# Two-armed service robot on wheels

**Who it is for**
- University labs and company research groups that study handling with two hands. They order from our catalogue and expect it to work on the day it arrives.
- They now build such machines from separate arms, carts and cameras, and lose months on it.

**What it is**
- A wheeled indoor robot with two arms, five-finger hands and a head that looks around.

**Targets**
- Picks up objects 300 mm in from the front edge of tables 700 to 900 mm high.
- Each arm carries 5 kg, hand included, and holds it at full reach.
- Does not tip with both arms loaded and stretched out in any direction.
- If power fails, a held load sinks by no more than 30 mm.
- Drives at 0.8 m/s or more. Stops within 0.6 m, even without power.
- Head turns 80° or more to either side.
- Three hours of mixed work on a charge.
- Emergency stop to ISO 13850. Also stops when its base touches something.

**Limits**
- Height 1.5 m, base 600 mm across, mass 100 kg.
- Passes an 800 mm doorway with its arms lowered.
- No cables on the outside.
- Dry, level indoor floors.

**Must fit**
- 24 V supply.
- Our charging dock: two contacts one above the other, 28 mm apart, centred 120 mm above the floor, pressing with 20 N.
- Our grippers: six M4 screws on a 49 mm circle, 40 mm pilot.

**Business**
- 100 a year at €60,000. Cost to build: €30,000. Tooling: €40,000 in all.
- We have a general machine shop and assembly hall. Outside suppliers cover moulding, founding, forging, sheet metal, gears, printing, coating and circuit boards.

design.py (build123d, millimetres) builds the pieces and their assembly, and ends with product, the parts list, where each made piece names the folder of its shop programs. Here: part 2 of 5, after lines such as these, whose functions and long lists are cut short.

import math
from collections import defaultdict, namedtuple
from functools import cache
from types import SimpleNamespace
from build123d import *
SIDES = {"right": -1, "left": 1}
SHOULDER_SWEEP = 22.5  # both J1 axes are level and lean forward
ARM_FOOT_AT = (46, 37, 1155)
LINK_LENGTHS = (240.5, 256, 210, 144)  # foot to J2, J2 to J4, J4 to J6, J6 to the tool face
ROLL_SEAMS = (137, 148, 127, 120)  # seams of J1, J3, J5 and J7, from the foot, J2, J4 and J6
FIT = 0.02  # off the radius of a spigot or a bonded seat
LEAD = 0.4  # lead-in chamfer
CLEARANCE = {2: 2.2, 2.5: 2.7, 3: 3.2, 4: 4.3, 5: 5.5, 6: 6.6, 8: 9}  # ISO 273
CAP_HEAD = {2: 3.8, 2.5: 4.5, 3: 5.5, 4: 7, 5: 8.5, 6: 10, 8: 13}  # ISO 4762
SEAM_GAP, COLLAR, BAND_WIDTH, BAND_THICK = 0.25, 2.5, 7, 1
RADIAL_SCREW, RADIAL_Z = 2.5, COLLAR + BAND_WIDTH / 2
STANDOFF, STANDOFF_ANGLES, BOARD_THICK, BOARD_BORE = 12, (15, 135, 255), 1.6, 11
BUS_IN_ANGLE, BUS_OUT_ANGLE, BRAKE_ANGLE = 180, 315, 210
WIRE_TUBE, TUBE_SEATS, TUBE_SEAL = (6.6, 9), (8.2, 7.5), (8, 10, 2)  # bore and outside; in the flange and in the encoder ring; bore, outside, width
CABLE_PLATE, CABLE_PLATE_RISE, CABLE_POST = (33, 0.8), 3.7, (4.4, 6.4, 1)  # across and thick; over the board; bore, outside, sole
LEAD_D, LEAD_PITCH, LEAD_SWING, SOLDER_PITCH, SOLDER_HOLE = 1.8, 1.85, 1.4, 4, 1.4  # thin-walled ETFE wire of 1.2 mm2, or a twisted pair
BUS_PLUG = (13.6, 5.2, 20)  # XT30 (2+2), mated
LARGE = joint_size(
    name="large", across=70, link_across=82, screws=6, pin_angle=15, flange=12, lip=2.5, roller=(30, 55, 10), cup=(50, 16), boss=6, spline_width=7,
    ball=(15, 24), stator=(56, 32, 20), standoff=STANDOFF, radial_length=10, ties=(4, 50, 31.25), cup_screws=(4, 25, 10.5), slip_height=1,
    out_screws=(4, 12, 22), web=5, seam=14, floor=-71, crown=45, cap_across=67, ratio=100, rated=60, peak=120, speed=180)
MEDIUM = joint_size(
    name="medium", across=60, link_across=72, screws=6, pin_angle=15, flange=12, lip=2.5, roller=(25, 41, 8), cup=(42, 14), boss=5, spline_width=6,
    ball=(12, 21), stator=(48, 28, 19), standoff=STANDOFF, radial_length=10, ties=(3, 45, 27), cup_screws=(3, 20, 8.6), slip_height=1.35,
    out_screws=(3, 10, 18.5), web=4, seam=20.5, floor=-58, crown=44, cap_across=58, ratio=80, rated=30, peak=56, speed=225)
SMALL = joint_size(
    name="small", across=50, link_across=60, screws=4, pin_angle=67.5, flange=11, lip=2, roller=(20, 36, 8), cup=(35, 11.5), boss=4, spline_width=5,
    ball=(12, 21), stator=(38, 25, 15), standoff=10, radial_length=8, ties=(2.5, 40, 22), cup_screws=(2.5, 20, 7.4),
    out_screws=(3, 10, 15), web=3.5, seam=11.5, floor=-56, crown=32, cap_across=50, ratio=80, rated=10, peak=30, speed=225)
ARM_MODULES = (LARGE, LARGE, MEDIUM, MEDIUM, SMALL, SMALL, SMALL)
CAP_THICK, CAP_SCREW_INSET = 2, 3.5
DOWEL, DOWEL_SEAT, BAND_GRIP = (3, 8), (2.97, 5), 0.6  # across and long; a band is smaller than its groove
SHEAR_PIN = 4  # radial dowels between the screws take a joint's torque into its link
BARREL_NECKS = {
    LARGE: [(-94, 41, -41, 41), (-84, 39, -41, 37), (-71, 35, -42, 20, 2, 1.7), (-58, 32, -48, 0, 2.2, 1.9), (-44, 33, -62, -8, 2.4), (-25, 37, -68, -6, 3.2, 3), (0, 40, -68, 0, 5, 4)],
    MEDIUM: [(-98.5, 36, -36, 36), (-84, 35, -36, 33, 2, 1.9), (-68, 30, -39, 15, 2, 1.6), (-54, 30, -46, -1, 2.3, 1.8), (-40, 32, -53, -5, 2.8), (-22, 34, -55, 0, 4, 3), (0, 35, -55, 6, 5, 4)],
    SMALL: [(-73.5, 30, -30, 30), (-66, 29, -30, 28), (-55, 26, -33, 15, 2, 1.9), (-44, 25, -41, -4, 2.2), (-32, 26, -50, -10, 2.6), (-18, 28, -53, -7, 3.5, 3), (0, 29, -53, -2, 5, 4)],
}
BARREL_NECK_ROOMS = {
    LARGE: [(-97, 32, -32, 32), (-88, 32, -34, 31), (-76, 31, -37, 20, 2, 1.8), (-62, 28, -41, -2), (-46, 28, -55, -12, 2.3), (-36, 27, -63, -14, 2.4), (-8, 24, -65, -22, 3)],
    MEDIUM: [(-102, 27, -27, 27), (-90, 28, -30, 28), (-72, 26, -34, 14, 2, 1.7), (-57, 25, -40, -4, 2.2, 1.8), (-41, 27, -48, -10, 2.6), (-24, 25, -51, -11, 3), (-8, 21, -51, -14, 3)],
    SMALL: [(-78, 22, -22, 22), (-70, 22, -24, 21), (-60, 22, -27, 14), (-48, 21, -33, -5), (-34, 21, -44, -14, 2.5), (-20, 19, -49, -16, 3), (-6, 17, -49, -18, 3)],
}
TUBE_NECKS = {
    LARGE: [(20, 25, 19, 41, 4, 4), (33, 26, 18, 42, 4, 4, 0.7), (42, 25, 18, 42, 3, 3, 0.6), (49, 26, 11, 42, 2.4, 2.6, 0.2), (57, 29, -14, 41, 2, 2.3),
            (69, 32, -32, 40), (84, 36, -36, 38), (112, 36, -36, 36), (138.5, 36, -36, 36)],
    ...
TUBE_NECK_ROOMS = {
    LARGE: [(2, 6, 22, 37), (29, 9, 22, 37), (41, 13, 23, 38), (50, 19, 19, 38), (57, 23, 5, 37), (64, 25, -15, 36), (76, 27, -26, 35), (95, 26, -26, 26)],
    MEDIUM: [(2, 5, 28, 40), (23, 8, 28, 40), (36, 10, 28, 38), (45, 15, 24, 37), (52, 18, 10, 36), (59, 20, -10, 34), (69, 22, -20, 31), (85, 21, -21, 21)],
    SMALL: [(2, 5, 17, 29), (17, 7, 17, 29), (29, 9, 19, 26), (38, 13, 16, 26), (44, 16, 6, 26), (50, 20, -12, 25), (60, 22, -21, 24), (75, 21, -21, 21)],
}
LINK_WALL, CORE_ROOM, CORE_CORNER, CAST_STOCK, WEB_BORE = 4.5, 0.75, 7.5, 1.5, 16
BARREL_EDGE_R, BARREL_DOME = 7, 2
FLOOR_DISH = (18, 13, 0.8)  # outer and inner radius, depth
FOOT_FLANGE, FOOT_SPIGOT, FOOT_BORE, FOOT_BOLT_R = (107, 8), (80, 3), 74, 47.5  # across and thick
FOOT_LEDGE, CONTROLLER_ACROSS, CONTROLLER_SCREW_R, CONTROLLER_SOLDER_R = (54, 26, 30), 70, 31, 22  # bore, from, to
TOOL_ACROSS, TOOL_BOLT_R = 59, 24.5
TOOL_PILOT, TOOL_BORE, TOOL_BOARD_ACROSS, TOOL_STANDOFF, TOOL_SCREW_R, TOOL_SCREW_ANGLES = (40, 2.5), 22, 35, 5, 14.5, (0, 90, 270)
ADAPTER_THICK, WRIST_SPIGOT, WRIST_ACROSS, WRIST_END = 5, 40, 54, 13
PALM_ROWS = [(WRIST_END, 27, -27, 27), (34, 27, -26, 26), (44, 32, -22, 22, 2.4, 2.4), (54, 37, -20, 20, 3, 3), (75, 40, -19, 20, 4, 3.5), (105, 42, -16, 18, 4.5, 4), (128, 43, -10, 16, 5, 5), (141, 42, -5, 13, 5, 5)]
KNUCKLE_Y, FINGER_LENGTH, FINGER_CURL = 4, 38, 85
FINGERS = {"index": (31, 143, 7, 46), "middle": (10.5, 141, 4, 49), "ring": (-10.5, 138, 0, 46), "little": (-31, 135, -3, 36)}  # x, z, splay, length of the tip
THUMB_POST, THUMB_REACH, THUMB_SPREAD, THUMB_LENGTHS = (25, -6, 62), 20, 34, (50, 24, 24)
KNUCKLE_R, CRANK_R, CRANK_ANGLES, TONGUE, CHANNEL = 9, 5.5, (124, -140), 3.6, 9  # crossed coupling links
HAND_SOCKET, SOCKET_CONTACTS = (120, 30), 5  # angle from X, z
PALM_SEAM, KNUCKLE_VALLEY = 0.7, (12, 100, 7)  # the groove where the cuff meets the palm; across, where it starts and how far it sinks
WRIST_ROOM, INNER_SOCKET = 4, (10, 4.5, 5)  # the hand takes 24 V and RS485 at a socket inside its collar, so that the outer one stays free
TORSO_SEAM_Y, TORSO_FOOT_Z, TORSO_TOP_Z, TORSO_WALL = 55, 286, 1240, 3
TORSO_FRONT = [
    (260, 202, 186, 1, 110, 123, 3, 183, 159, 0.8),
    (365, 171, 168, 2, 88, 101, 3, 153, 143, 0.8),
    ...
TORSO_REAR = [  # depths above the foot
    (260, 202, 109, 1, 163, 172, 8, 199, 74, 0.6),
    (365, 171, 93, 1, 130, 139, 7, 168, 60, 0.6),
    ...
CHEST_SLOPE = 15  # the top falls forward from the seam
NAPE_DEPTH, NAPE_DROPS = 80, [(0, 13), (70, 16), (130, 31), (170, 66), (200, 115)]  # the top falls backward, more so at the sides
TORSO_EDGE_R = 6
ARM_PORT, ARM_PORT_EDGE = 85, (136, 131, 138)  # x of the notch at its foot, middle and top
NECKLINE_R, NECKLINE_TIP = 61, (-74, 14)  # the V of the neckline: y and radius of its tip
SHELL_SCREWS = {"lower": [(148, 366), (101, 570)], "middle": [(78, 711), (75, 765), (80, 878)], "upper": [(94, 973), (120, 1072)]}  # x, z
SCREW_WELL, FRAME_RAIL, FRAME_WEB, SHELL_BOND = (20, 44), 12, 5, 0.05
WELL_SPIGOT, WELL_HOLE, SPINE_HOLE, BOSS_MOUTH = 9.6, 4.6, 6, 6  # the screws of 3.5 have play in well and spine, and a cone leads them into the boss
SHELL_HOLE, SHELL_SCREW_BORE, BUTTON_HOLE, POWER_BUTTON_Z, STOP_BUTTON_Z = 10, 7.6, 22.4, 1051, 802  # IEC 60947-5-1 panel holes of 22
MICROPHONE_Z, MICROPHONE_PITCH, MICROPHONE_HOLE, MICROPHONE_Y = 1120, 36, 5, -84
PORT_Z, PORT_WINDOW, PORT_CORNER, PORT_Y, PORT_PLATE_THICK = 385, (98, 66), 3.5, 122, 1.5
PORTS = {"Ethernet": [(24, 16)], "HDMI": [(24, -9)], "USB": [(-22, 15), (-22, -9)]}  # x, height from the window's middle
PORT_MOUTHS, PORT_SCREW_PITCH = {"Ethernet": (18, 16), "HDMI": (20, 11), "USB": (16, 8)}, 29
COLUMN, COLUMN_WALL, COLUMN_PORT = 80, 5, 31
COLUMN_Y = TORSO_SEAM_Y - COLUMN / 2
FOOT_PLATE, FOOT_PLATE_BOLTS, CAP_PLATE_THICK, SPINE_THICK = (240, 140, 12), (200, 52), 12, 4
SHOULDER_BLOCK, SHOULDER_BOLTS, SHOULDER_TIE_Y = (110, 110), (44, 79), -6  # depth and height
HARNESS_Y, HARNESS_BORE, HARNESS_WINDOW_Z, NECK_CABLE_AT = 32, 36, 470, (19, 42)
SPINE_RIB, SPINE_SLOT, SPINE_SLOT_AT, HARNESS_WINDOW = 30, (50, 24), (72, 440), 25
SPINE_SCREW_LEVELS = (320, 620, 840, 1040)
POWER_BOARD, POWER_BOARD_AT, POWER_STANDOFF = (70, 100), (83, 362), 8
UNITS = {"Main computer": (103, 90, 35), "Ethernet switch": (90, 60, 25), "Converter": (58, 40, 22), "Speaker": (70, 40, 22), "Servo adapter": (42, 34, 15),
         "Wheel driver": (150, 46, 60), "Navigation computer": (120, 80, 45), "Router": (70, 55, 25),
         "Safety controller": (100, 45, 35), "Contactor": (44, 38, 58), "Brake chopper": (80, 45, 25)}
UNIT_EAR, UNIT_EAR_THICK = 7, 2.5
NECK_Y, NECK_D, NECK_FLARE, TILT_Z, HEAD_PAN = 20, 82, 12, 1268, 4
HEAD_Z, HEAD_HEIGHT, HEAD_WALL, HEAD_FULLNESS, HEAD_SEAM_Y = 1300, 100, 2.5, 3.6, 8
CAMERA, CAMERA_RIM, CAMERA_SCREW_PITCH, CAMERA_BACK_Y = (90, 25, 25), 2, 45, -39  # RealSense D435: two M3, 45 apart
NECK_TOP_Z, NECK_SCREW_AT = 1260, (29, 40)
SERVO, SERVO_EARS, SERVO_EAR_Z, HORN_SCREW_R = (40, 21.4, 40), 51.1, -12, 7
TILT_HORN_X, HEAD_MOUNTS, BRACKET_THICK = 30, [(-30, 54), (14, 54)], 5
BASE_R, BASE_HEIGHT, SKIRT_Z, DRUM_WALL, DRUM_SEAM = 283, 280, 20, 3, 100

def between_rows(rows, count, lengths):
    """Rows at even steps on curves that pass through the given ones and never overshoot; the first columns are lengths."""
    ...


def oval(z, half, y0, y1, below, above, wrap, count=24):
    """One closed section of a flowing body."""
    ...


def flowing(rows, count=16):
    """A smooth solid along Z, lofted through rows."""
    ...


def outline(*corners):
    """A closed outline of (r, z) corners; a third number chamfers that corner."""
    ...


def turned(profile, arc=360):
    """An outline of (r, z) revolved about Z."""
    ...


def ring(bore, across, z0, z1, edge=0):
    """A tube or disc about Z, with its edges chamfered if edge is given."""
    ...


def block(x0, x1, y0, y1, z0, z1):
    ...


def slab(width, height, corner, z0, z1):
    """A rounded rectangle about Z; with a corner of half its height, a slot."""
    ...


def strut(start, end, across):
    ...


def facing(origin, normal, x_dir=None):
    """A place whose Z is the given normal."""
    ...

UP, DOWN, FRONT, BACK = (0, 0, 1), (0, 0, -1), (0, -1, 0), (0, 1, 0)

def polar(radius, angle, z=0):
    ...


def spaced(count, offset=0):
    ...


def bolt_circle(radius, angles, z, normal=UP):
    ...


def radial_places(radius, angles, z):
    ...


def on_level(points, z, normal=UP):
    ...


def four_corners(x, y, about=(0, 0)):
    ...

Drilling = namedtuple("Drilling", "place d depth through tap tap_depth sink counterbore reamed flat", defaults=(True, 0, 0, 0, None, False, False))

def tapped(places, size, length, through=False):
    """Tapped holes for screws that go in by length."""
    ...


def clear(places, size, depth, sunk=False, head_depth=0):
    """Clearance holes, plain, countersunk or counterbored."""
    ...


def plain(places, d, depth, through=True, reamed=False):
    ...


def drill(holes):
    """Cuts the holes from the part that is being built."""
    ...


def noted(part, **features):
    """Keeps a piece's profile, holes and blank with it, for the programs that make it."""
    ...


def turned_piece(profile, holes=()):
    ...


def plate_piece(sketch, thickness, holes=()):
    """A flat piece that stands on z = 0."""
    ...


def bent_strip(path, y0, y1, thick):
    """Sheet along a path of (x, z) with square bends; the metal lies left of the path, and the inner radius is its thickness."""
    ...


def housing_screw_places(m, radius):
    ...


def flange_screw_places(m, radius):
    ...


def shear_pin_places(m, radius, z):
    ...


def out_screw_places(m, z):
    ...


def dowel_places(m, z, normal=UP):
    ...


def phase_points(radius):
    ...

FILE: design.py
def make_cable_plate(m):
    """Stands on the board's back, at z = 0, over the output's encoder ring. The wires leave by its rounded eye, and are squeezed and staked under its bridge."""
    (across, thick), (bore, post, sole), top = CABLE_PLATE, CABLE_POST, CABLE_PLATE_RISE
    posts, clamp = [polar(m.standoff_r, -angle) for angle in STANDOFF_ANGLES], Rot(0, 0, -BUS_OUT_ANGLE)
    with BuildPart() as plate:
        with BuildSketch(Plane.XY.offset(top)):
            Circle(across / 2)
            for x, y, _ in posts:
                SlotCenterPoint((x / 2, y / 2), (x, y), post)
            Circle(WIRE_TUBE[0] / 2, mode=Mode.SUBTRACT)
        extrude(amount=-thick)
        fillet(plate.faces().sort_by(Axis.Z)[-1].inner_wires().edges(), thick - 0.2)
        add([Pos(point) * ring(0, post, 0, top) for point in posts])
        add(ring(0, 2 * m.standoff_r + post + 0.2, -top, top, thick), mode=Mode.INTERSECT)
        add(clamp * block(7, 12, -1.5 * LEAD_PITCH - 1.5, 1.5 * LEAD_PITCH + 1.5, top, top + LEAD_D + 0.7))
        add(clamp * block(7, 12, -1.5 * LEAD_PITCH, 1.5 * LEAD_PITCH, top, top + LEAD_D - 0.1), mode=Mode.SUBTRACT)
        drill([Drilling(Pos(x, y, top), CLEARANCE[2] + 0.1, top, counterbore=(bore, top - sole)) for x, y, _ in posts])
    return plate.part


def make_bus_plug():
    """Plug and socket between two modules' leads, in a foam sleeve that is left off"""
    width, height, length = BUS_PLUG
    with BuildPart() as plug:
        add([slab(width, height, height / 2, *ends) for ends in ((-length / 2, -0.2), (0.2, length / 2))])
        add(slab(width - 1, height - 1, height / 2 - 0.5, -1, 1))
    return plug.part


def bus_points(radius, angle):
    """Where the two power wires of a lead are soldered in."""
    (x, y, _), (u, v, _) = polar(radius, angle), polar(SOLDER_PITCH, angle + 90)
    return [(x + lane * u, y + lane * v) for lane in (-1, 1)]


def round_board(across, bore, screw_r, angles=STANDOFF_ANGLES, wires=()):
    """A bare board, with the holes for its screws and power wires."""
    with BuildSketch() as board:
        Circle(across / 2)
        if bore:
            Circle(bore / 2, mode=Mode.SUBTRACT)
        with Locations([polar(screw_r, -angle) for angle in angles]):
            Circle(CLEARANCE[2] / 2, mode=Mode.SUBTRACT)
    return plate_piece(board.sketch, BOARD_THICK, plain([Pos(x, -y, BOARD_THICK) for x, y in wires], SOLDER_HOLE, BOARD_THICK))


def make_driver_board(m):
    wires = phase_points(m.solder_r) + bus_points(m.solder_r, BUS_IN_ANGLE) + bus_points(m.solder_r, BUS_OUT_ANGLE)
    return round_board(m.across - 2, BOARD_BORE, m.standoff_r, wires=wires)


def make_seam_band(across, width=BAND_WIDTH):
    """Rubber band, stretched over the radial screws."""
    return ring(across - 2 * BAND_THICK - BAND_GRIP, across, 0.1 - width / 2, width / 2 - 0.1)


# ================================================================ arm links
def bend_seat(m):
    """Where a bend joint's module lies in either of its links."""
    return facing((0, m.seam, 0), BACK, UP)


def roll_seat_before(m):
    """The roll joint whose output carries the barrel link of this size."""
    k = (LARGE, MEDIUM, SMALL).index(m)
    return Pos(0, 0, ROLL_SEAMS[k] - LINK_LENGTHS[k])


def roll_seat_after(m):
    """The roll joint inside the tube link of this size, and its module."""
    k = (LARGE, MEDIUM, SMALL).index(m) + 1
    return Pos(0, 0, ROLL_SEAMS[k]), ARM_MODULES[2 * k]


def seat_depth(m):
    return 2 - m.spline_end


def module_room(m, depth, stock=0):
    """The cored room round a module, with stock on its seat and a dish in its floor for the cable plate's bridge."""
    seat, room = m.radius - stock, m.radius + CORE_ROOM
    mouth = [(seat, 0)] if stock else [(seat + LEAD, 0), (seat + LEAD, -COLLAR), (seat, -COLLAR - LEAD)]
    dish = [(FLOOR_DISH[0], -depth), (FLOOR_DISH[1], -depth - FLOOR_DISH[2]), (0, -depth - FLOOR_DISH[2])]
    with BuildPart() as core:
        with BuildSketch(Plane.XZ) as section:
            Polygon((0, 0), *mouth, (seat, -seat_depth(m) + 2 * stock), (room, -seat_depth(m) - 2 * CORE_ROOM), (room, -depth), *dish, align=None)
            fillet(section.vertices().sort_by_distance((room, -depth))[0], CORE_CORNER)
        revolve(axis=Axis.Z)
    return core.part


def flange_room(m, mouth, floor):
    """The bore that takes an output flange."""
    return turned([(0, 0), (m.radius + LEAD, 0), (m.radius + LEAD, mouth), (m.radius, mouth + LEAD), (m.radius, floor), (0, floor)])


def band_holes(m, places):
    """For the radial screws and the shear pins between them."""
    groove = m.skin - BAND_THICK
    screws, wall = places(m, groove), groove - m.radius + 0.1
    return clear(screws, RADIAL_SCREW, wall, sunk=True) + plain(shear_pin_places(m, groove, screws[0].position.Z), SHEAR_PIN + FIT, wall, reamed=True)


def moved_holes(place, holes):
    return [hole._replace(place=place * hole.place) for hole in holes]


@cache
def barrel_link_skin(m):
    band_end, bottom = COLLAR + BAND_WIDTH, m.floor - m.seam
    with BuildPart() as barrel:
        with BuildSketch(Plane.XZ) as section:
            with BuildLine():
                side = Polyline((0, bottom), (0, -COLLAR), (m.skin - BAND_THICK, -COLLAR), (m.skin - BAND_THICK, -band_end), (m.skin, -band_end), (m.skin, bottom + BARREL_DOME))
                TangentArc(side @ 0, side @ 1, tangent=(1, 0))
            make_face()
            fillet(section.vertices().sort_by_distance(side @ 1)[0], BARREL_EDGE_R)
        revolve(axis=Axis.Z)
    with BuildPart() as skin:
        add(flowing(BARREL_NECKS[m]))
        add(bend_seat(m) * barrel.part)
        add(roll_seat_before(m) * ring(0, m.link_across - 2 * BAND_THICK, COLLAR, band_end))
    return skin.part


def make_barrel_link(m):
    """Shoulder, elbow or wrist link: from a roll joint's output to the barrel round the next bend module."""
    roll, bend = roll_seat_before(m), bend_seat(m)
    holes = moved_holes(roll, band_holes(m, flange_screw_places)) + moved_holes(bend, band_holes(m, housing_screw_places))
    with BuildPart() as link:
        add(barrel_link_skin(m))
        add(bend * module_room(m, m.seam - m.floor - LINK_WALL), mode=Mode.SUBTRACT)
        add(roll * flange_room(m, COLLAR, m.flange + 0.5), mode=Mode.SUBTRACT)
        add(flowing(BARREL_NECK_ROOMS[m], 10), mode=Mode.SUBTRACT)
        drill(holes)
    return noted(link.part, holes=holes)


def hub_levels(m):
    """Of a tube link's hub, from the seam: its mouth, the cap's seat and its rim."""
    return COLLAR + 0.2, m.crown - m.seam - CAP_THICK, m.crown - m.seam - 0.5


def hub_pocket_r(m):
    return m.out_screws[2] + CAP_HEAD[m.out_screws[0]] / 2 + 0.75


def cap_screw_places(m, z):
    return bolt_circle(m.cap_across / 2 - CAP_SCREW_INSET, spaced(4, 0.5), z)


@cache
def tube_link_skin(m):
    (mouth, _, rim), (roll, inner) = hub_levels(m), roll_seat_after(m)
    with BuildPart() as hub:
        with BuildSketch(Plane.XZ):
            with BuildLine():
                side = Polyline((m.cap_across / 2 + 2, rim), (0, rim), (0, mouth), (m.skin, mouth), (m.skin, m.flange - 3))
                TangentArc(side @ 1, side @ 0, tangent=(0, 1))
            make_face()
        revolve(axis=Axis.Z)
    with BuildPart() as skin:
        add(flowing(TUBE_NECKS[m], 20))
        add(bend_seat(m) * Rot(0, 0, 180) * hub.part)
        add(roll * ring(0, inner.link_across - 2 * BAND_THICK, -COLLAR - BAND_WIDTH, -COLLAR))
    return skin.part


def tube_room_depth(inner):
    return BOARD_THICK + 6.4 - inner.board_top


def make_tube_link(m):
    """Upper arm, forearm or hand link: a capped hub on a bend joint's output, and the tube round the next roll module."""
    (mouth, cap_seat, rim), (roll, inner), bend = hub_levels(m), roll_seat_after(m), bend_seat(m)
    web, pocket, cap = m.flange + m.web, hub_pocket_r(m), m.cap_across / 2
    hub_holes = (clear(out_screw_places(m, web), m.out_screws[0], m.web) + tapped(cap_screw_places(m, cap_seat), 2, 3.2)
                 + plain(dowel_places(m, web), DOWEL[0] + 0.1, m.web))
    holes = moved_holes(bend, hub_holes) + moved_holes(roll, band_holes(inner, housing_screw_places))
    with BuildPart() as link:
        add(tube_link_skin(m))
        add(roll * module_room(inner, tube_room_depth(inner)), mode=Mode.SUBTRACT)
        add(bend * Rot(0, 0, 180) * flange_room(m, mouth, m.flange), mode=Mode.SUBTRACT)
        add(bend * Rot(0, 0, 180) * turned([(0, 0), (WEB_BORE / 2, 0), (WEB_BORE / 2, web), (pocket, web), (pocket, cap_seat), (cap, cap_seat), (cap, rim + 1), (0, rim + 1)]), mode=Mode.SUBTRACT)
        add(flowing(TUBE_NECK_ROOMS[m], 14), mode=Mode.SUBTRACT)
        drill(holes)
    return noted(link.part, holes=holes)


def make_joint_cap(m):
    rim = m.cap_across / 2 - 0.1
    return turned_piece(outline((0, CAP_THICK), (rim, CAP_THICK, LEAD), (rim, 0, 0.3), (0, 0)), clear(cap_screw_places(m, CAP_THICK), 2, CAP_THICK, sunk=True))


def foot_bolt_places(z):
    return bolt_circle(FOOT_BOLT_R, spaced(6, 0.5), z)


def controller_places(z):
    return bolt_circle(CONTROLLER_SCREW_R, STANDOFF_ANGLES, z, DOWN)


def make_arm_foot():
    """Holds the J1 module and, under a ledge, the arm's controller."""
    m, seam, (ledge, under, over) = LARGE, ROLL_SEAMS[0], FOOT_LEDGE
    end, band, bore, spigot, flange = seam - COLLAR, seam - COLLAR - BAND_WIDTH, FOOT_BORE / 2, FOOT_SPIGOT[0] / 2 - FIT, FOOT_FLANGE[0] / 2
    profile = outline(
        (m.radius, end, LEAD), (m.skin - BAND_THICK, end), (m.skin - BAND_THICK, band), (m.skin, band), (m.skin, FOOT_FLANGE[1]), (flange, FOOT_FLANGE[1], 0.5),
        (flange, 0, 0.5), (spigot, 0), (spigot, -FOOT_SPIGOT[1], 0.6), (bore, -FOOT_SPIGOT[1], LEAD), (bore, under), (ledge / 2, under), (ledge / 2, over), (m.radius, over))
    holes = (moved_holes(Pos(0, 0, seam), band_holes(m, housing_screw_places)) + clear(foot_bolt_places(FOOT_FLANGE[1]), 5, FOOT_FLANGE[1])
             + tapped(controller_places(under), 2, over - under, through=True))
    return turned_piece(profile, holes)


def make_controller_board():
    return round_board(CONTROLLER_ACROSS, BOARD_BORE, CONTROLLER_SCREW_R, wires=bus_points(CONTROLLER_SOLDER_R, BUS_IN_ANGLE))


TOOL_FACE = LINK_LENGTHS[3] - ROLL_SEAMS[3]


def tool_bolt_places(z):
    return bolt_circle(TOOL_BOLT_R, spaced(6), z)


def tool_board_places(z):
    return bolt_circle(TOOL_SCREW_R, TOOL_SCREW_ANGLES, z)


def make_tool_flange():
    """Its pocket holds the tool board."""
    m, rim, pocket, mouth = SMALL, TOOL_ACROSS / 2, TOOL_PILOT[0] / 2, COLLAR + 0.2
    web = m.flange + m.web
    profile = outline(
        (pocket, TOOL_FACE, LEAD), (rim, TOOL_FACE, 0.3), (rim, mouth, 0.3), (m.radius, mouth, LEAD), (m.radius, m.flange), (TOOL_BORE / 2, m.flange), (TOOL_BORE / 2, web, LEAD), (pocket, web))
    holes = (clear(out_screw_places(m, web), 3, m.web) + tapped(tool_board_places(web), 2, m.web, through=True)
             + tapped(tool_bolt_places(TOOL_FACE), 4, 7.5) + plain(dowel_places(m, web), DOWEL[0] + 0.1, m.web))
    return turned_piece(profile, holes)


def make_tool_board():
    return round_board(TOOL_BOARD_ACROSS, 0, TOOL_SCREW_R, TOOL_SCREW_ANGLES)


def wrist_screw_places(radius):
    return radial_places(radius, spaced(3), (ADAPTER_THICK + WRIST_END) / 2)


def make_wrist_band():
    """Punched, so that the heads of the hand's screws show."""
    holes = plain(radial_places(WRIST_ACROSS / 2, spaced(3), 0), 4, 2 * BAND_THICK)
    with BuildPart() as band:
        add(make_seam_band(WRIST_ACROSS, WRIST_END - ADAPTER_THICK))
        drill(holes)
    return noted(band.part, holes=holes)


def make_hand_adapter():
    rim, spigot, pilot, bore, hollow = TOOL_ACROSS / 2, WRIST_SPIGOT / 2 - FIT, TOOL_PILOT[0] / 2 - FIT, TOOL_BORE / 2, TOOL_BOARD_ACROSS / 2 + 0.5
    profile = outline(
        (bore, WRIST_END, LEAD), (spigot, WRIST_END, 0.6), (spigot, ADAPTER_THICK), (rim, ADAPTER_THICK, 0.3), (rim, 0, 0.3), (pilot, 0),
        (pilot, -TOOL_PILOT[1], LEAD), (hollow, -TOOL_PILOT[1]), (hollow, 1), (bore, 1, LEAD))
    holes = ([Drilling(place, CLEARANCE[4], ADAPTER_THICK, counterbore=(8, ADAPTER_THICK / 2)) for place in tool_bolt_places(ADAPTER_THICK)]
             + tapped(wrist_screw_places(WRIST_SPIGOT / 2), RADIAL_SCREW, 4.2))
    return turned_piece(profile, holes)


# ================================================================ hands (bought units; their six actuators lie in the palm)
# A finger segment's origin is its knuckle: Z runs along it, and it curls about X toward -Y.
def crank_point(k, z=0):
    """(y, z) of a coupling link's near (0) or far (1) pin, about the knuckle at z."""
    angle = math.radians(CRANK_ANGLES[k])
    return -CRANK_R * math.sin(angle), z + CRANK_R * math.cos(angle)


def cross_pin(point, x0, x1, across):
    return strut((x0, *point), (x1, *point), across)


def knuckle_tongue(reach, crank=None):
    """A tongue with its knuckle pin, on a stem that runs to z = reach, and the pin of a coupling link."""
    with BuildPart() as tongue:
        add(cross_pin((0, 0), -TONGUE / 2, TONGUE / 2, 14))
        add(block(-TONGUE / 2, TONGUE / 2, -4, 4, 0, reach))
        add(cross_pin((0, 0), -7, 7, 3))
        if crank is not None:
            add(cross_pin(crank_point(crank), 0, CHANNEL / 2 - 0.2, 2))
    return tongue.part


def knuckle_room(half, angle):
    """What the neighbouring segment sweeps round a knuckle, up to the given angle from Z."""
    with BuildPart() as room:
        add(cross_pin((0, 0), -half, half, 2 * KNUCKLE_R + 1.6))
        add(Rot(angle, 0, 0) * block(-half, half, -KNUCKLE_R - 1.2, KNUCKLE_R + 1.2, 0, 45))
    return room.part


def forked_segment(rows, knuckles, channel_end, link_pin=None):
    """A segment with a channel for the tongues and links."""
    with BuildPart() as segment:
        add(flowing(rows, 12))
        add(block(-CHANNEL / 2, CHANNEL / 2, -20, 7.9, -12, channel_end), mode=Mode.SUBTRACT)
        add([cross_pin((0, z), -20, 20, 3.1) for z in knuckles], mode=Mode.SUBTRACT)
        if link_pin:
            add(cross_pin(link_pin, -CHANNEL / 2 - 0.5, -TONGUE / 2 - 0.2, 2))
    return segment.part


def digit_rows(*rows):
    return [(z, half, -deep, deep, 2.8, 2.8) for z, half, deep in rows]


def make_finger_root():
    end = FINGER_LENGTH
    return forked_segment(digit_rows((-8, 6.5, 4), (-5, 7.5, 7), (0, 8, 9), (14, 8, 9.5), (end, 7.5, 9), (end + 5, 7, 7), (end + 8, 6.5, 4)), (0, end), end + 12)


def make_finger_tip(length):
    with BuildPart() as tip:
        add(flowing(digit_rows((3, 7.5, 8.5), (14, 7, 8), (length - 10, 6.5, 6), (length - 3, 5, 4), (length, 2.5, 2)), 12))
        add(knuckle_room(12, 88), mode=Mode.SUBTRACT)
        add(knuckle_tongue(14, 1))
    return tip.part


def make_coupling_link(length):
    """Joins the segments before and after one of this length, so that they curl together."""
    near, far = crank_point(0), crank_point(1, length)
    with BuildPart() as link:
        with BuildSketch(Plane.YZ.offset(TONGUE / 2 + 0.2)):
            SlotCenterPoint(((near[0] + far[0]) / 2, (near[1] + far[1]) / 2), far, 3.8)
            with Locations(near, far):
                Circle(1.05, mode=Mode.SUBTRACT)
        extrude(amount=(CHANNEL - TONGUE) / 2 - 0.4)
    return link.part


def thumb_root_place():
    """The thumb's first knuckle, from its post."""
    return Pos(0, THUMB_REACH, 0) * Rot(-THUMB_SPREAD, 0, 0)


def make_thumb_post():
    with BuildPart() as post:
        add(turned([(0, 10), (7, 10), (7, -13.8), (3, -13.8), (3, -18), (5, -18), (5, -20), (0, -20)]))
        add(block(-TONGUE / 2, TONGUE / 2, 0, THUMB_REACH, -5, 2))
        add(thumb_root_place() * knuckle_tongue(-4, 0))
    return post.part


def make_thumb_root():
    end = THUMB_LENGTHS[0]
    rows = digit_rows((-9, 8, 5), (-5, 10, 8), (2, 12, 11), (26, 14, 17), (end - 10, 12, 12), (end, 10, 9), (end + 5, 9, 7), (end + 8, 8, 4))
    return forked_segment(rows, (0, end), end + 12, crank_point(0, end))


def make_thumb_middle():
    end = THUMB_LENGTHS[1]
    with BuildPart() as middle:
        add(slab(19, 19, 6, 4, end - 4))
        add([knuckle_room(12, 120), Pos(0, 0, end) * knuckle_room(12, 60)], mode=Mode.SUBTRACT)
        add(block(-CHANNEL / 2, -TONGUE / 2, -12, 7.6, 0, end), mode=Mode.SUBTRACT)
        add([knuckle_tongue(end, 1), Pos(0, 0, end) * knuckle_tongue(-4)])
    return middle.part


def make_thumb_tip():
    end = THUMB_LENGTHS[2]
    return forked_segment(digit_rows((-8, 8, 4), (-5, 9, 7), (0, 9.5, 9), (end - 10, 9, 8), (end - 3, 7, 5), (end, 3, 2)), (0,), 8, crank_point(1))


def knuckle_place(name, thumb_side=1):
    x, z, splay, _ = FINGERS[name]
    return Pos(thumb_side * x, KNUCKLE_Y, z) * Rot(0, thumb_side * splay, 0)


@cache
def palm_body():
    """The right palm with its wrist collar, socket, thumb pocket and knuckle seats."""
    x, y, z = THUMB_POST
    socket = radial_places(WRIST_ACROSS / 2, HAND_SOCKET[:1], HAND_SOCKET[1])[0]
    (level, half, under, over, *fullness), (across, start, sink) = PALM_ROWS[2], KNUCKLE_VALLEY
    knuckles, crest = [row[0] for row in FINGERS.values()], PALM_ROWS[5][3] + across / 2 + 1
    with BuildPart() as seam:
        add(ring(0, 3 * half, level - PALM_SEAM / 2, level + PALM_SEAM / 2))
        extrude(Face(oval(level, half - PALM_SEAM, under + PALM_SEAM, over - PALM_SEAM, *fullness, 0)), amount=PALM_SEAM, both=True, mode=Mode.SUBTRACT)
    with BuildPart() as palm:
        add(flowing(PALM_ROWS))
        add(seam.part, mode=Mode.SUBTRACT)
        add([strut(((a + b) / 2, crest, start), ((a + b) / 2, crest - 2 * sink, start + 60), across) for a, b in zip(knuckles, knuckles[1:])], mode=Mode.SUBTRACT)
        add(ring(WRIST_SPIGOT, WRIST_ACROSS - 2 * BAND_THICK, ADAPTER_THICK, WRIST_END + 1, LEAD))
        add(ring(0, WRIST_SPIGOT, ADAPTER_THICK, WRIST_END + WRIST_ROOM), mode=Mode.SUBTRACT)
        add(slab(*INNER_SOCKET[:2], 0.5, WRIST_END, WRIST_END + WRIST_ROOM + INNER_SOCKET[2]), mode=Mode.SUBTRACT)
        for name in FINGERS:
            add(knuckle_place(name) * knuckle_room(10.5, FINGER_CURL + 3), mode=Mode.SUBTRACT)
            add(knuckle_place(name) * block(-15, 12.5, -20, 20, -3, 20), mode=Mode.SUBTRACT)
        add(Pos(x + 14, y - 15) * slab(60, 60, 12, z - 14, z + 44), mode=Mode.SUBTRACT)
        add(Pos(x, y, z) * turned([(0, -13), (3.05, -13), (3.05, -17.9), (5.1, -17.9), (5.1, -20.1), (0, -20.1)]), mode=Mode.SUBTRACT)
        add([socket * ring(13, 19, -6, 3), socket * ring(8, 10, -5, 3)], mode=Mode.SUBTRACT)
        add(socket * ring(0, 9, -2, 3), mode=Mode.SUBTRACT)
        drill(plain([socket * place for place in bolt_circle(2.4, spaced(SOCKET_CONTACTS), -2)], 1.2, 3))
        drill(clear(wrist_screw_places(WRIST_ACROSS / 2 - BAND_THICK), RADIAL_SCREW, 6.2, sunk=True))
    return palm.part


def make_palm(side):
    thumb_side = -SIDES[side]
    body = palm_body() if thumb_side > 0 else mirror(palm_body(), Plane.YZ)
    with BuildPart() as palm:
        add(body)
        add([knuckle_place(name, thumb_side) * knuckle_tongue(-14, 0) for name in FINGERS])
    return palm.part


# ================================================================ torso
def torso_polygon(width, depth, crown, panel, facet, drop, corner_x, corner_depth, share, crease=3):
    """Control points of half a section, from the middle panel to the seam, as (x, depth)."""
    inner, outer = Vector(panel, depth - crown), Vector(facet, depth - crown - drop)
    middle, corner, seam = Vector(panel / 3, depth), Vector(corner_x, corner_depth), Vector(width, 0)
    step = min(crease, (outer - inner).length / 3)
    toward = lambda a, b, length: a + (b - a).normalized() * length
    return [middle, toward(inner, middle, crease), inner, toward(inner, outer, step), toward(outer, inner, step), outer,
            toward(outer, corner, crease), corner, corner + (seam - corner) * share, seam]


@cache
def torso_sections(way, inset):
    """Control points of the front (-1) or rear (1) half's sections, lying inset under the skin."""
    rows = between_rows(TORSO_FRONT if way < 0 else TORSO_REAR, 51, 2)
    grid = [[p + Vector(0, 0, row[0]) for p in torso_polygon(*row[1:])] for row in rows]
    sections = []
    for k, points in enumerate(grid):
        chain = [Vector(-points[0].X, points[0].Y, points[0].Z), *points, points[-1] * 2 - points[-2]]
        moved = []
        for i, (a, b, c) in enumerate(zip(chain, chain[1:], chain[2:])):
            first, second = (Vector(0, 0, 1).cross(edge).normalized() for edge in (b - a, c - b))
            normal = (first + second).normalized()
            rise = grid[min(k + 1, len(grid) - 1)][i] - grid[max(k - 1, 0)][i]
            moved.append(b - normal * (inset * math.hypot(1, rise.dot(normal) / rise.Z) / normal.dot(first)))
        flank = moved[-1] - moved[-2]
        moved[-1] += flank * ((-4 - inset - moved[-1].Y) / flank.Y)  # runs on past the seam
        half = [(p.X, TORSO_SEAM_Y + way * p.Y, p.Z) for p in moved]
        sections.append([(-x, y, z) for x, y, z in reversed(half)] + half)
    return sections


def smooth_spans(points):
    """The spans of the cubic spline that has these control points."""
    p = [Vector(point) for point in points]
    handles = [(p[1], (p[1] + p[2]) / 2), *(((a * 2 + b) / 3, (a + b * 2) / 3) for a, b in zip(p[2:-3], p[3:-2])), ((p[-3] + p[-2]) / 2, p[-2])]
    ends = [p[0], *((a[1] + b[0]) / 2 for a, b in zip(handles, handles[1:])), p[-1]]
    return [Edge.make_bezier(start, *pair, end) for start, pair, end in zip(ends, handles, ends[1:])]


def torso_roof(way, inset):
    """All that lies above the sloping top of a half."""
    def rim(depth):
        drops = [(x, depth * math.tan(math.radians(CHEST_SLOPE)) if way < 0 else drop * depth / NAPE_DEPTH) for x, drop in NAPE_DROPS]
        half = [(x, TORSO_SEAM_Y + way * depth, TORSO_TOP_Z - drop - inset * math.hypot(1, drop / depth)) for x, drop in drops]
        points = [(-x, y, z) for x, y, z in half[:0:-1]] + half
        arch = Edge.make_line(points[0], points[-1]) if way < 0 else Edge.make_spline(points, parameters=[p[0] for p in points])
        posts = [points[-1], (*points[-1][:2], TORSO_TOP_Z + 100), (*points[0][:2], TORSO_TOP_Z + 100), points[0]]
        return Wire([arch, *(Edge.make_line(a, b) for a, b in zip(posts, posts[1:]))])
    return Solid.make_loft([rim(-20), rim(200 if way < 0 else NAPE_DEPTH)], ruled=True)

@cache
def torso_body(way, inset=0):
    """Half the torso as a solid, inset under the skin; it runs a little past the seam and the foot."""
    wires = [Wire([*smooth_spans(points), Edge.make_line(points[-1], points[0])]) for points in torso_sections(way, inset)]
    with BuildPart() as half:
        add(Solid.make_loft(wires))
        add(torso_roof(way, inset), mode=Mode.SUBTRACT)
        roof = max(half.faces(), key=lambda face: min(vertex.Z for vertex in face.vertices()))
        fillet(roof.edges().sort_by(SortBy.LENGTH)[:-1], TORSO_EDGE_R - inset)
    return half.part


def torso_side(way, gap=0):
    """All that lies on one side of the seam and above the torso's foot."""
    return block(-250, 250, TORSO_SEAM_Y + way * gap, TORSO_SEAM_Y + way * 250, TORSO_FOOT_Z, TORSO_TOP_Z + 50)


@cache
def on_torso(way, z):
    """The place on the middle panel at that height, with Z pointing out."""
    rows = between_rows(TORSO_FRONT if way < 0 else TORSO_REAR, 400, 2)
    low, high = next((a, b) for a, b in zip(rows, rows[1:]) if a[0] <= z < b[0])
    slope = (high[2] - low[2]) / (high[0] - low[0])
    depth = low[2] + slope * (z - low[0]) - low[3] / 12
    return facing((0, TORSO_SEAM_Y + way * depth, z), (0, way, -slope))


def arm_foot_place(side):
    x, y, z = ARM_FOOT_AT
    outward = polar(1, -SHOULDER_SWEEP)
    return facing((SIDES[side] * x, y, z), (SIDES[side] * outward[0], outward[1], 0), DOWN)


def arm_port(side):
    """The front shell's notch round an arm, seen from the front; its Y is the robot's height."""
    (low, inner, high), z, sign = ARM_PORT_EDGE, ARM_FOOT_AT[2], SIDES[side]
    corners = [(200, -ARM_PORT / 2), (low, -ARM_PORT / 2), (inner, -28), (inner + 2, 28), (high, ARM_PORT / 2), (200, ARM_PORT / 2)]
    with BuildSketch() as port:
        Polygon(*[(sign * x, z + rise) for x, rise in corners[::-sign]], align=None)
        fillet(port.vertices(), 11)
    return port.sketch


def neckline():
    """The opening round the neck, seen from above: a circle drawn out to a V."""
    with BuildSketch() as opening:
        tip_y, tip_r = NECKLINE_TIP[0] + NECKLINE_TIP[1], NECKLINE_TIP[1]
        with BuildLine():
            shoulder, tip = Vector(polar(NECKLINE_R, -38)) + (0, NECK_Y), Vector(polar(tip_r, -35)) + (0, tip_y)
            ThreePointArc(shoulder, (0, NECK_Y + NECKLINE_R), (-shoulder.X, shoulder.Y))
            SagittaArc((-shoulder.X, shoulder.Y), (-tip.X, tip.Y), 2)
            ThreePointArc((-tip.X, tip.Y), (0, NECKLINE_TIP[0]), tip)
            SagittaArc(tip, shoulder, 2)
        make_face()
    return opening.sketch


def shell_screw_points(tier=None):
    return [(side * x, z) for name, points in SHELL_SCREWS.items() if tier in (None, name) for x, z in points for side in (-1, 1)]


def microphone_xs():
    return [(k - 1.5) * MICROPHONE_PITCH for k in range(4)]


def along_y(x, z, y0, y1, across):
    return strut((x, y0, z), (x, y1, z), across)


def torso_shell(way):
    with BuildPart() as shell:
        add(torso_body(way))
        add(torso_side(way, SEAM_GAP), mode=Mode.INTERSECT)
        add(torso_body(way, TORSO_WALL), mode=Mode.SUBTRACT)
        extrude(Pos(0, 0, TORSO_TOP_Z + 10) * neckline(), amount=60, dir=DOWN, mode=Mode.SUBTRACT)
    return shell.part


def make_front_shell():
    """The chest's two black stripes are paint on its facets, and are left off."""
    with BuildPart() as shell:
        add(torso_shell(-1))
        for side in SIDES:
            extrude(Plane.XZ * arm_port(side), amount=80, both=True, mode=Mode.SUBTRACT)
        add([along_y(x, MICROPHONE_Z, -110, -80, MICROPHONE_HOLE) for x in microphone_xs()] + [along_y(0, POWER_BUTTON_Z, -110, -80, BUTTON_HOLE + 0.4)], mode=Mode.SUBTRACT)
    return shell.part


def port_place(y=PORT_Y):
    """The port panel's middle; Z points out of the back and Y up."""
    return facing((0, y, PORT_Z), BACK, (-1, 0, 0))


def make_rear_shell():
    with BuildPart() as shell:
        add(torso_shell(1))
        openings = [along_y(x, z, TORSO_SEAM_Y, 200, SHELL_HOLE) for x, z in shell_screw_points()]
        add(openings + [along_y(0, STOP_BUTTON_Z, 80, 130, BUTTON_HOLE), port_place() * slab(*PORT_WINDOW, PORT_CORNER, 0, 60)], mode=Mode.SUBTRACT)
    return shell.part


def frame_web(tier, side, inner, outer, y0, y1):
    """A web from screw to screw, between two offsets from them; it stiffens the shell that it is bonded to."""
    points = SHELL_SCREWS[tier]
    corners = [(side * (x + inner), y0, z) for x, z in points] + [(side * (x + outer), y0, z) for x, z in reversed(points)]
    return Solid.extrude(Face(Wire.make_polygon(corners)), (0, y1 - y0, 0))


def microphone_place():
    return facing((0, MICROPHONE_Y, MICROPHONE_Z), BACK)


@cache
def make_left_boss_rail(tier):
    """Screw bosses on a rail, bonded into the front shell's flank."""
    with BuildPart() as rail:
        add([block(x - SCREW_WELL[0] / 2, 210, TORSO_SEAM_Y - 18, TORSO_SEAM_Y, z - SCREW_WELL[1] / 2, z + SCREW_WELL[1] / 2) for x, z in SHELL_SCREWS[tier]])
        add(frame_web(tier, 1, -FRAME_WEB, 60, TORSO_SEAM_Y - 3 - FRAME_RAIL, TORSO_SEAM_Y - 3))
        add(torso_body(-1, TORSO_WALL + SHELL_BOND), mode=Mode.INTERSECT)
        drill([Drilling(facing((x, TORSO_SEAM_Y, z), BACK), 2.8, 15, through=False, sink=BOSS_MOUTH) for x, z in SHELL_SCREWS[tier]])
    return rail.part


def make_right_boss_rail(tier):
    return mirror(make_left_boss_rail(tier), Plane.YZ)


def make_microphone_mount():
    """Bonded behind the chest, with a sound channel for each microphone."""
    with BuildPart() as mount:
        add(microphone_place() * slab(128, 20, 3, -30, 0))
        add(torso_body(-1, TORSO_WALL + SHELL_BOND), mode=Mode.INTERSECT)
        drill(plain([microphone_place() * Pos(x, 0) for x in microphone_xs()], MICROPHONE_HOLE, 30))
        drill(plain([microphone_place() * Pos(x, 0) for x in (-MICROPHONE_PITCH, MICROPHONE_PITCH)], 1.7, 7, through=False))
    return mount.part


def make_rear_frame(tier):
    """Screw wells bonded into the rear shell; their spigots locate in its holes, and they bear on the spine plate."""
    (top_x, top_z), face = SHELL_SCREWS[tier][-1], TORSO_SEAM_Y + SPINE_THICK
    with BuildPart() as spigots:
        add([along_y(x, z, face + 1, face + 120, WELL_SPIGOT) for x, z in shell_screw_points(tier)])
        add(torso_body(1), mode=Mode.INTERSECT)
    with BuildPart() as frame:
        add([facing((x, face, z), BACK) * slab(*SCREW_WELL, 3, 0, 120) for x, z in shell_screw_points(tier)])
        add([frame_web(tier, side, -FRAME_WEB / 2, FRAME_WEB / 2, face + 1, face + 120) for side in (-1, 1)])
        add(block(-top_x, top_x, face + 1, face + 8, top_z - 12, top_z + 5))
        add(torso_body(1, TORSO_WALL + SHELL_BOND), mode=Mode.INTERSECT)
        add(spigots.part)
        drill([Drilling(facing((x, face + 120, z), BACK), WELL_HOLE, 120, counterbore=(SHELL_SCREW_BORE, 117)) for x, z in shell_screw_points(tier)])
    return frame.part


@cache
def make_left_shoulder_insert():
    """Closes the front shell's notch behind the arm, and is bonded into the rear shell."""
    half, z = ARM_PORT / 2 - 0.5, ARM_FOOT_AT[2]
    with BuildPart() as tab:
        add(block(164, 200, TORSO_SEAM_Y + 0.5, TORSO_SEAM_Y + 16, z - 25, z + 25))
        add(torso_body(1, TORSO_WALL + SHELL_BOND), mode=Mode.INTERSECT)
    with BuildPart() as insert:
        add(arm_foot_place("left") * block(-half, half, 10, 90, 104, 140))
        add(torso_side(-1, 0.3), mode=Mode.INTERSECT)
        add(arm_foot_place("left") * ring(0, ARM_PORT, 80, 150), mode=Mode.SUBTRACT)
        add(torso_body(-1), mode=Mode.INTERSECT)
        add([block(165, 171, TORSO_SEAM_Y - 6, TORSO_SEAM_Y + 6, z - 22, z + 22), tab.part])
    return insert.part


def make_right_shoulder_insert():
    return mirror(make_left_shoulder_insert(), Plane.YZ)


def port_plate_points():
    return four_corners(PORT_WINDOW[0] / 2 + 5, PORT_WINDOW[1] / 2 - 8)


def make_port_well():
    with BuildPart() as well:
        add(port_place() * slab(PORT_WINDOW[0] + 20, PORT_WINDOW[1] + 8, 5, 0, 60))
        add(port_place() * slab(*PORT_WINDOW, PORT_CORNER, 0, 60), mode=Mode.SUBTRACT)
        add(torso_body(1, TORSO_WALL + SHELL_BOND), mode=Mode.INTERSECT)
        drill(moved_holes(port_place(), plain(on_level(port_plate_points(), 0, DOWN), 2.3, 10, through=False)))
    return well.part


def make_port_plate():
    with BuildSketch() as plate:
        RectangleRounded(PORT_WINDOW[0] + 20, PORT_WINDOW[1] + 8, 5)
        with Locations(port_plate_points()):
            Circle(CLEARANCE[3] / 2, mode=Mode.SUBTRACT)
        for kind, points in PORTS.items():
            with Locations([(-x, y) for x, y in points]):
                RectangleRounded(PORT_MOUTHS[kind][0] + 0.4, PORT_MOUTHS[kind][1] + 0.4, 0.8, mode=Mode.SUBTRACT)
                with GridLocations(PORT_SCREW_PITCH, 0, 2, 1):
                    Circle(CLEARANCE[3] / 2, mode=Mode.SUBTRACT)
    return plate_piece(plate.sketch, PORT_PLATE_THICK)


@cache
def make_port_socket(kind):
    """Panel socket; its flange lies on z = 0, behind the plate."""
    width, height = PORT_MOUTHS[kind]
    holes = tapped(on_level([(-PORT_SCREW_PITCH / 2, 0), (PORT_SCREW_PITCH / 2, 0)], 0), 3, 6, through=True)
    with BuildPart() as socket:
        add([slab(PORT_SCREW_PITCH + 8, 9, 4.5, -6, 0), slab(width + 2, height + 3, 2, -26, 0), slab(width, height, 0.8, 0, PORT_PLATE_THICK)])
        add(slab(width - 3.5, height - 3, 0.5, -9, 2), mode=Mode.SUBTRACT)
        drill(holes)
    return noted(socket.part, holes=holes)


def make_power_button():
    return turned_piece([(0, -34), (9, -34), (9, -16), (11, -16), (11, 0), (14, 0), (14, 1), (12, 2.5), (9, 2.5), (9, 1.5), (8, 1.5), (8, 2.5), (0, 3)])


def make_stop_button():
    return turned_piece([(0, -34), (10, -34), (10, -16), (11, -16), (11, 0), (14, 0), (14, 4), (9, 5), (9, 11), (14.5, 11), (14.5, 18), (11, 21), (0, 22)])


def make_button_nut():
    return ring(22, 28, -5, 0)


def make_button_gasket():
    return ring(22, 28, 0, 1)


def make_microphone_array():
    with BuildPart() as array:
        add(slab(124, 14, 2, 0, 1.6))
        add(block(-14, 14, -5, 5, 0, 6))
        drill(plain(on_level([(-MICROPHONE_PITCH, 0), (MICROPHONE_PITCH, 0)], 1.6), 2.4, 1.6))
    return array.part


# ---------------------------------------------------------------- torso frame
COLUMN_FOOT_Z = BASE_HEIGHT + FOOT_PLATE[2]
BLOCK_FOOT_Z, BLOCK_TOP_Z = ARM_FOOT_AT[2] - SHOULDER_BLOCK[1] / 2, ARM_FOOT_AT[2] + SHOULDER_BLOCK[1] / 2
COLUMN_TOP_Z = BLOCK_FOOT_Z - CAP_PLATE_THICK
COLUMN_PORTS = four_corners(COLUMN_PORT, COLUMN_PORT, (0, COLUMN_Y))
FOOT_PLATE_POINTS = [(i * FOOT_PLATE_BOLTS[0] / 2, COLUMN_Y + j * FOOT_PLATE_BOLTS[1]) for i in (-1, 1) for j in (-1, 0, 1)]
BLOCK_BOLT_POINTS = [(side * SHOULDER_BOLTS[0], SHOULDER_BOLTS[1]) for side in (-1, 1)]
SPINE_PLACE = facing((0, TORSO_SEAM_Y + SPINE_THICK, 0), FRONT)
POWER_BOARD_PLACE = facing((POWER_BOARD_AT[0], TORSO_SEAM_Y, POWER_BOARD_AT[1]), FRONT)
POWER_BOARD_POINTS = four_corners(POWER_BOARD[0] / 2 - 4.5, POWER_BOARD[1] / 2 - 4.5)
SERVO_ADAPTER_PLACE = facing((0, TORSO_SEAM_Y + SPINE_THICK, 345), BACK)
SPINE_UNITS = [
    ("Main computer", facing((0, TORSO_SEAM_Y + SPINE_THICK, 495), BACK)),
    ("Converter", facing((85, TORSO_SEAM_Y + SPINE_THICK, 360), BACK, UP)),
    ("Converter", facing((-70, TORSO_SEAM_Y + SPINE_THICK, 360), BACK, UP)),
    ("Ethernet switch", facing((-82, TORSO_SEAM_Y, 364), FRONT, UP)),
    ("Servo adapter", SERVO_ADAPTER_PLACE),
]
SPINE_SLOT_POINTS = [(side * SPINE_SLOT_AT[0], SPINE_SLOT_AT[1]) for side in (-1, 1)]
COLUMN_WINDOWS = [facing((0, COLUMN_Y - COLUMN / 2, HARNESS_WINDOW_Z + rise), FRONT) for rise in (0, 50)]
COLUMN_LEVELS = {"Brake chopper": 610, "Safety controller": 740, "Speaker": 980}
COLUMN_UNITS = [(name, facing((0, COLUMN_Y - COLUMN / 2, z), FRONT, UP)) for name, z in COLUMN_LEVELS.items()]


def unit_ears(name, place, z=0):
    return [place * Pos(way * (UNITS[name][0] / 2 + UNIT_EAR), 0, z) for way in (-1, 1)]


def make_unit(name):
    """A cased electronic unit on z = 0, with cooling ribs, two screw ears and a socket bay on top."""
    length, width, height = UNITS[name]
    with BuildPart() as unit:
        add(slab(length, width, 3, 0, height))
        add(slab(length + 2 * UNIT_EAR + 10, 14, 3, 0, UNIT_EAR_THICK))
        with Locations((0, 0, height)), GridLocations(length * 0.7, 6, 2, int(width // 6) - 1):
            Box(length * 0.2, 2.5, 3, mode=Mode.SUBTRACT)
        add(slab(length * 0.4, 12, 1, height - 1, height), mode=Mode.SUBTRACT)
        drill(clear(unit_ears(name, Pos(0, 0, UNIT_EAR_THICK)), 3, UNIT_EAR_THICK))
    return unit.part


def make_foot_plate():
    with BuildSketch() as plate:
        with Locations((0, COLUMN_Y)):
            RectangleRounded(*FOOT_PLATE[:2], 15)
    thick = FOOT_PLATE[2]
    return plate_piece(plate.sketch, thick, clear(on_level(COLUMN_PORTS, 0, DOWN), 8, thick, sunk=True) + clear(on_level(FOOT_PLATE_POINTS, 0, DOWN), 6, thick))


def spine_screw_places(y):
    return [facing((x, y, z), BACK) for z in SPINE_SCREW_LEVELS for x in (-14, 14)]


def column_section():
    """Square hollow profile with a solid corner for each end screw."""
    inside = COLUMN / 2 - COLUMN_WALL
    with BuildSketch() as section:
        RectangleRounded(COLUMN, COLUMN, 3)
        Polygon(*outline(*[(x, y, 17) for x, y in ((inside, inside), (-inside, inside), (-inside, -inside), (inside, -inside))]), align=None, mode=Mode.SUBTRACT)
    return section.sketch


def make_column():
    holes = (tapped(on_level(COLUMN_PORTS, COLUMN_FOOT_Z, DOWN) + on_level(COLUMN_PORTS, COLUMN_TOP_Z), 8, 18.2)
             + tapped(spine_screw_places(TORSO_SEAM_Y), 4, COLUMN_WALL, through=True)
             + tapped([ear for unit in COLUMN_UNITS for ear in unit_ears(*unit)], 3, COLUMN_WALL, through=True)
             + plain(COLUMN_WINDOWS, HARNESS_WINDOW, COLUMN_WALL))
    with BuildPart() as column:
        extrude(Pos(0, COLUMN_Y, COLUMN_FOOT_Z) * column_section(), amount=COLUMN_TOP_Z - COLUMN_FOOT_Z)
        drill(holes)
    return noted(column.part, holes=holes)


def make_cap_plate():
    front, back = COLUMN_Y - COLUMN / 2 - 4, ARM_FOOT_AT[1] + SHOULDER_BLOCK[0] / 2
    with BuildSketch() as plate:
        with Locations((0, (front + back) / 2)):
            RectangleRounded(2 * SHOULDER_BOLTS[0] + 28, back - front, 8)
        with Locations((0, HARNESS_Y)):
            Circle(HARNESS_BORE / 2, mode=Mode.SUBTRACT)
    thick = CAP_PLATE_THICK
    holes = (clear(on_level(COLUMN_PORTS, thick), 8, thick, sunk=True) + clear(on_level(BLOCK_BOLT_POINTS, thick), 8, thick)
             + tapped(on_level([(0, SHOULDER_TIE_Y)], thick), 8, thick, through=True))
    return plate_piece(plate.sketch, thick, holes)


def make_spine_plate():
    """Tray for the electronics, with a rib out to each shell screw; its Y is the robot's height."""
    half = [(140, COLUMN_FOOT_Z + 6), (125, 430), (68, 500), (68, 545), (COLUMN / 2, 600), (COLUMN / 2, COLUMN_TOP_Z - 4)]
    with BuildSketch() as plate:
        Polygon(*half, *[(-x, z) for x, z in reversed(half)], align=None)
        for x, z in shell_screw_points()[1::2]:
            with Locations((0, z)):
                RectangleRounded(2 * x + 14, SPINE_RIB, 8)
        with Locations(shell_screw_points()):
            Circle(SPINE_HOLE / 2, mode=Mode.SUBTRACT)
        with Locations([(place.position.X, place.position.Z) for place in spine_screw_places(0)]):
            Circle(2.25, mode=Mode.SUBTRACT)
        with Locations(SPINE_SLOT_POINTS):
            SlotOverall(*SPINE_SLOT, mode=Mode.SUBTRACT)
    mounts = [ear for name, place in SPINE_UNITS for ear in unit_ears(name, place)] + [POWER_BOARD_PLACE * Pos(point) for point in POWER_BOARD_POINTS]
    return plate_piece(plate.sketch, SPINE_THICK, tapped(on_level([(p.position.X, p.position.Z) for p in mounts], SPINE_THICK), 3, SPINE_THICK, through=True))


def make_power_board():
    with BuildSketch() as board:
        Rectangle(*POWER_BOARD)
        with Locations(POWER_BOARD_POINTS):
            Circle(CLEARANCE[3] / 2, mode=Mode.SUBTRACT)
    return plate_piece(board.sketch, BOARD_THICK)


PAN_SERVO_PLACE = Pos(0, NECK_Y, BLOCK_TOP_Z - SERVO_EAR_Z) * Rot(0, 0, 90)
NECK_SCREW_POINTS = [(side * NECK_SCREW_AT[0], NECK_SCREW_AT[1]) for side in (-1, 1)]
SERVO_POCKET_DEPTH, ARM_CABLE_BORE = SERVO[2] + SERVO_EAR_Z + 2, (50, 40)


def make_shoulder_block():
    """A wedge between the arm feet, bored for the harness, with the pan servo's pocket on top."""
    x, y, _ = ARM_FOOT_AT
    half = SHOULDER_BLOCK[0] / 2
    flare = half * math.tan(math.radians(SHOULDER_SWEEP))
    holes = (tapped(on_level(BLOCK_BOLT_POINTS, BLOCK_FOOT_Z, DOWN), 8, 18)
             + clear(on_level([(0, SHOULDER_TIE_Y)], BLOCK_TOP_Z), 8, SHOULDER_BLOCK[1], head_depth=22)
             + tapped(on_level(NECK_SCREW_POINTS, BLOCK_TOP_Z), 3, 5)
             + tapped([PAN_SERVO_PLACE * ear for ear in servo_ear_places(SERVO_EAR_Z)], 2.5, 5.5)
             + plain(on_level([NECK_CABLE_AT], BLOCK_TOP_Z), 12, 42))
    for side in SIDES:
        holes += moved_holes(arm_foot_place(side), tapped(foot_bolt_places(0), 5, 8))
    with BuildPart() as wedge:
        with BuildSketch(Plane.XY.offset(BLOCK_FOOT_Z)):
            Polygon((x - flare, y - half), (x + flare, y + half), (-x - flare, y + half), (flare - x, y - half), align=None)
        extrude(amount=SHOULDER_BLOCK[1])
        for side in SIDES:
            add(arm_foot_place(side) * ring(0, ARM_CABLE_BORE[0], -ARM_CABLE_BORE[1], 0), mode=Mode.SUBTRACT)
            seat, floor = FOOT_SPIGOT[0] / 2, -FOOT_SPIGOT[1] - 0.5
            add(arm_foot_place(side) * turned([(0, 0), (seat + LEAD, 0), (seat, -LEAD), (seat, floor), (0, floor)]), mode=Mode.SUBTRACT)
        add(Pos(0, HARNESS_Y) * ring(0, HARNESS_BORE, BLOCK_FOOT_Z, BLOCK_TOP_Z - SERVO_POCKET_DEPTH + 1), mode=Mode.SUBTRACT)
        extrude(PAN_SERVO_PLACE * Pos(0, 0, SERVO_EAR_Z) * servo_window(), amount=-SERVO_POCKET_DEPTH, mode=Mode.SUBTRACT)
        drill(holes)
    return noted(wedge.part, holes=holes)


# ================================================================ neck and head
# A servo's origin is the face of its horn. The head's origin is where the pan and tilt axes cross.
SERVO_MIDDLE = (SERVO[0] - SERVO[1]) / 2
HEAD_RISE = HEAD_Z - TILT_Z
TILT_SERVO_PLACE = facing((TILT_HORN_X, 0, 0), (1, 0, 0), UP)
PAN_HORN_DROP = TILT_Z - (BLOCK_TOP_Z - SERVO_EAR_Z)


def servo_ear_places(z):
    return on_level(four_corners(SERVO[0] / 2 + 3.2, 5, (SERVO_MIDDLE, 0)), z)


def horn_screw_places(z):
    return bolt_circle(HORN_SCREW_R, spaced(4, 0.5), z)


def servo_window():
    with BuildSketch() as window:
        with Locations((SERVO_MIDDLE, 0)):
            RectangleRounded(SERVO[0] + 0.6, SERVO[1] + 0.6, 4.3)
    return window.sketch


def make_servo_case():
    with BuildPart() as case:
        add(Pos(SERVO_MIDDLE, 0) * slab(*SERVO[:2], 4, -SERVO[2], -4))
        add(Pos(SERVO_MIDDLE, 0) * slab(SERVO_EARS, 18, 2, SERVO_EAR_Z, SERVO_EAR_Z + 2.5))
        add(ring(0, 6.1, -12, -4), mode=Mode.SUBTRACT)
        drill(clear(servo_ear_places(SERVO_EAR_Z + 2.5), 2.5, 2.5))
    return case.part


@cache
def make_servo_horn():
    return turned_piece([(0, 0), (10, 0), (10, -3.5), (3, -3.5), (3, -11.9), (0, -11.9)], tapped(horn_screw_places(0), 3, 3.5, through=True))


def make_pan_bracket():
    """Stands on the pan servo's horn and holds the tilt servo."""
    upright = TILT_HORN_X + SERVO_EAR_Z
    path = [(-13, -PAN_HORN_DROP), (upright, -PAN_HORN_DROP), (upright, SERVO_MIDDLE + SERVO_EARS / 2 + 3)]
    holes = tapped([TILT_SERVO_PLACE * ear for ear in servo_ear_places(SERVO_EAR_Z)], 2.5, BRACKET_THICK, through=True)
    holes += clear([place * Rot(180, 0, 0) for place in horn_screw_places(-PAN_HORN_DROP)], 3, BRACKET_THICK)
    with BuildPart() as bracket:
        add(bent_strip(path, -17, 17, BRACKET_THICK))
        extrude(TILT_SERVO_PLACE * servo_window(), amount=-TILT_HORN_X, mode=Mode.SUBTRACT)
        drill(holes)
    return noted(bracket.part, path=path, thickness=BRACKET_THICK, holes=holes)


TILT_BRACKET_PLACE = facing((0, 0, 0), FRONT)


def camera_screw_places(y):
    return [facing((way * CAMERA_SCREW_PITCH / 2, y, HEAD_RISE), BACK) for way in (-1, 1)]


def head_mount_places(y):
    return [facing((x, y, z), BACK) for x, z in HEAD_MOUNTS]


def make_tilt_bracket():
    """From the tilt servo's horn up and forward to the camera; its Z points forward and its Y up."""
    outside, back, lower = TILT_HORN_X + BRACKET_THICK, CAMERA_BACK_Y + BRACKET_THICK, HEAD_RISE - 10
    path = [(outside, -12), (outside, -CAMERA_BACK_Y), (-38, -CAMERA_BACK_Y)]
    screws = [TILT_SERVO_PLACE * place for place in horn_screw_places(BRACKET_THICK)] + head_mount_places(back)
    holes = moved_holes(TILT_BRACKET_PLACE.inverse(), clear(screws + camera_screw_places(back), 3, BRACKET_THICK))
    with BuildPart() as bracket:
        add(bent_strip(path, -11, HEAD_MOUNTS[0][1] + 6, BRACKET_THICK))
        add(facing((0, lower - 40, 52), (1, 0, 0)) * slab(80, 80, 4, -50, 50), mode=Mode.SUBTRACT)
        drill(holes)
    return noted(bracket.part, path=path, thickness=BRACKET_THICK, holes=holes)
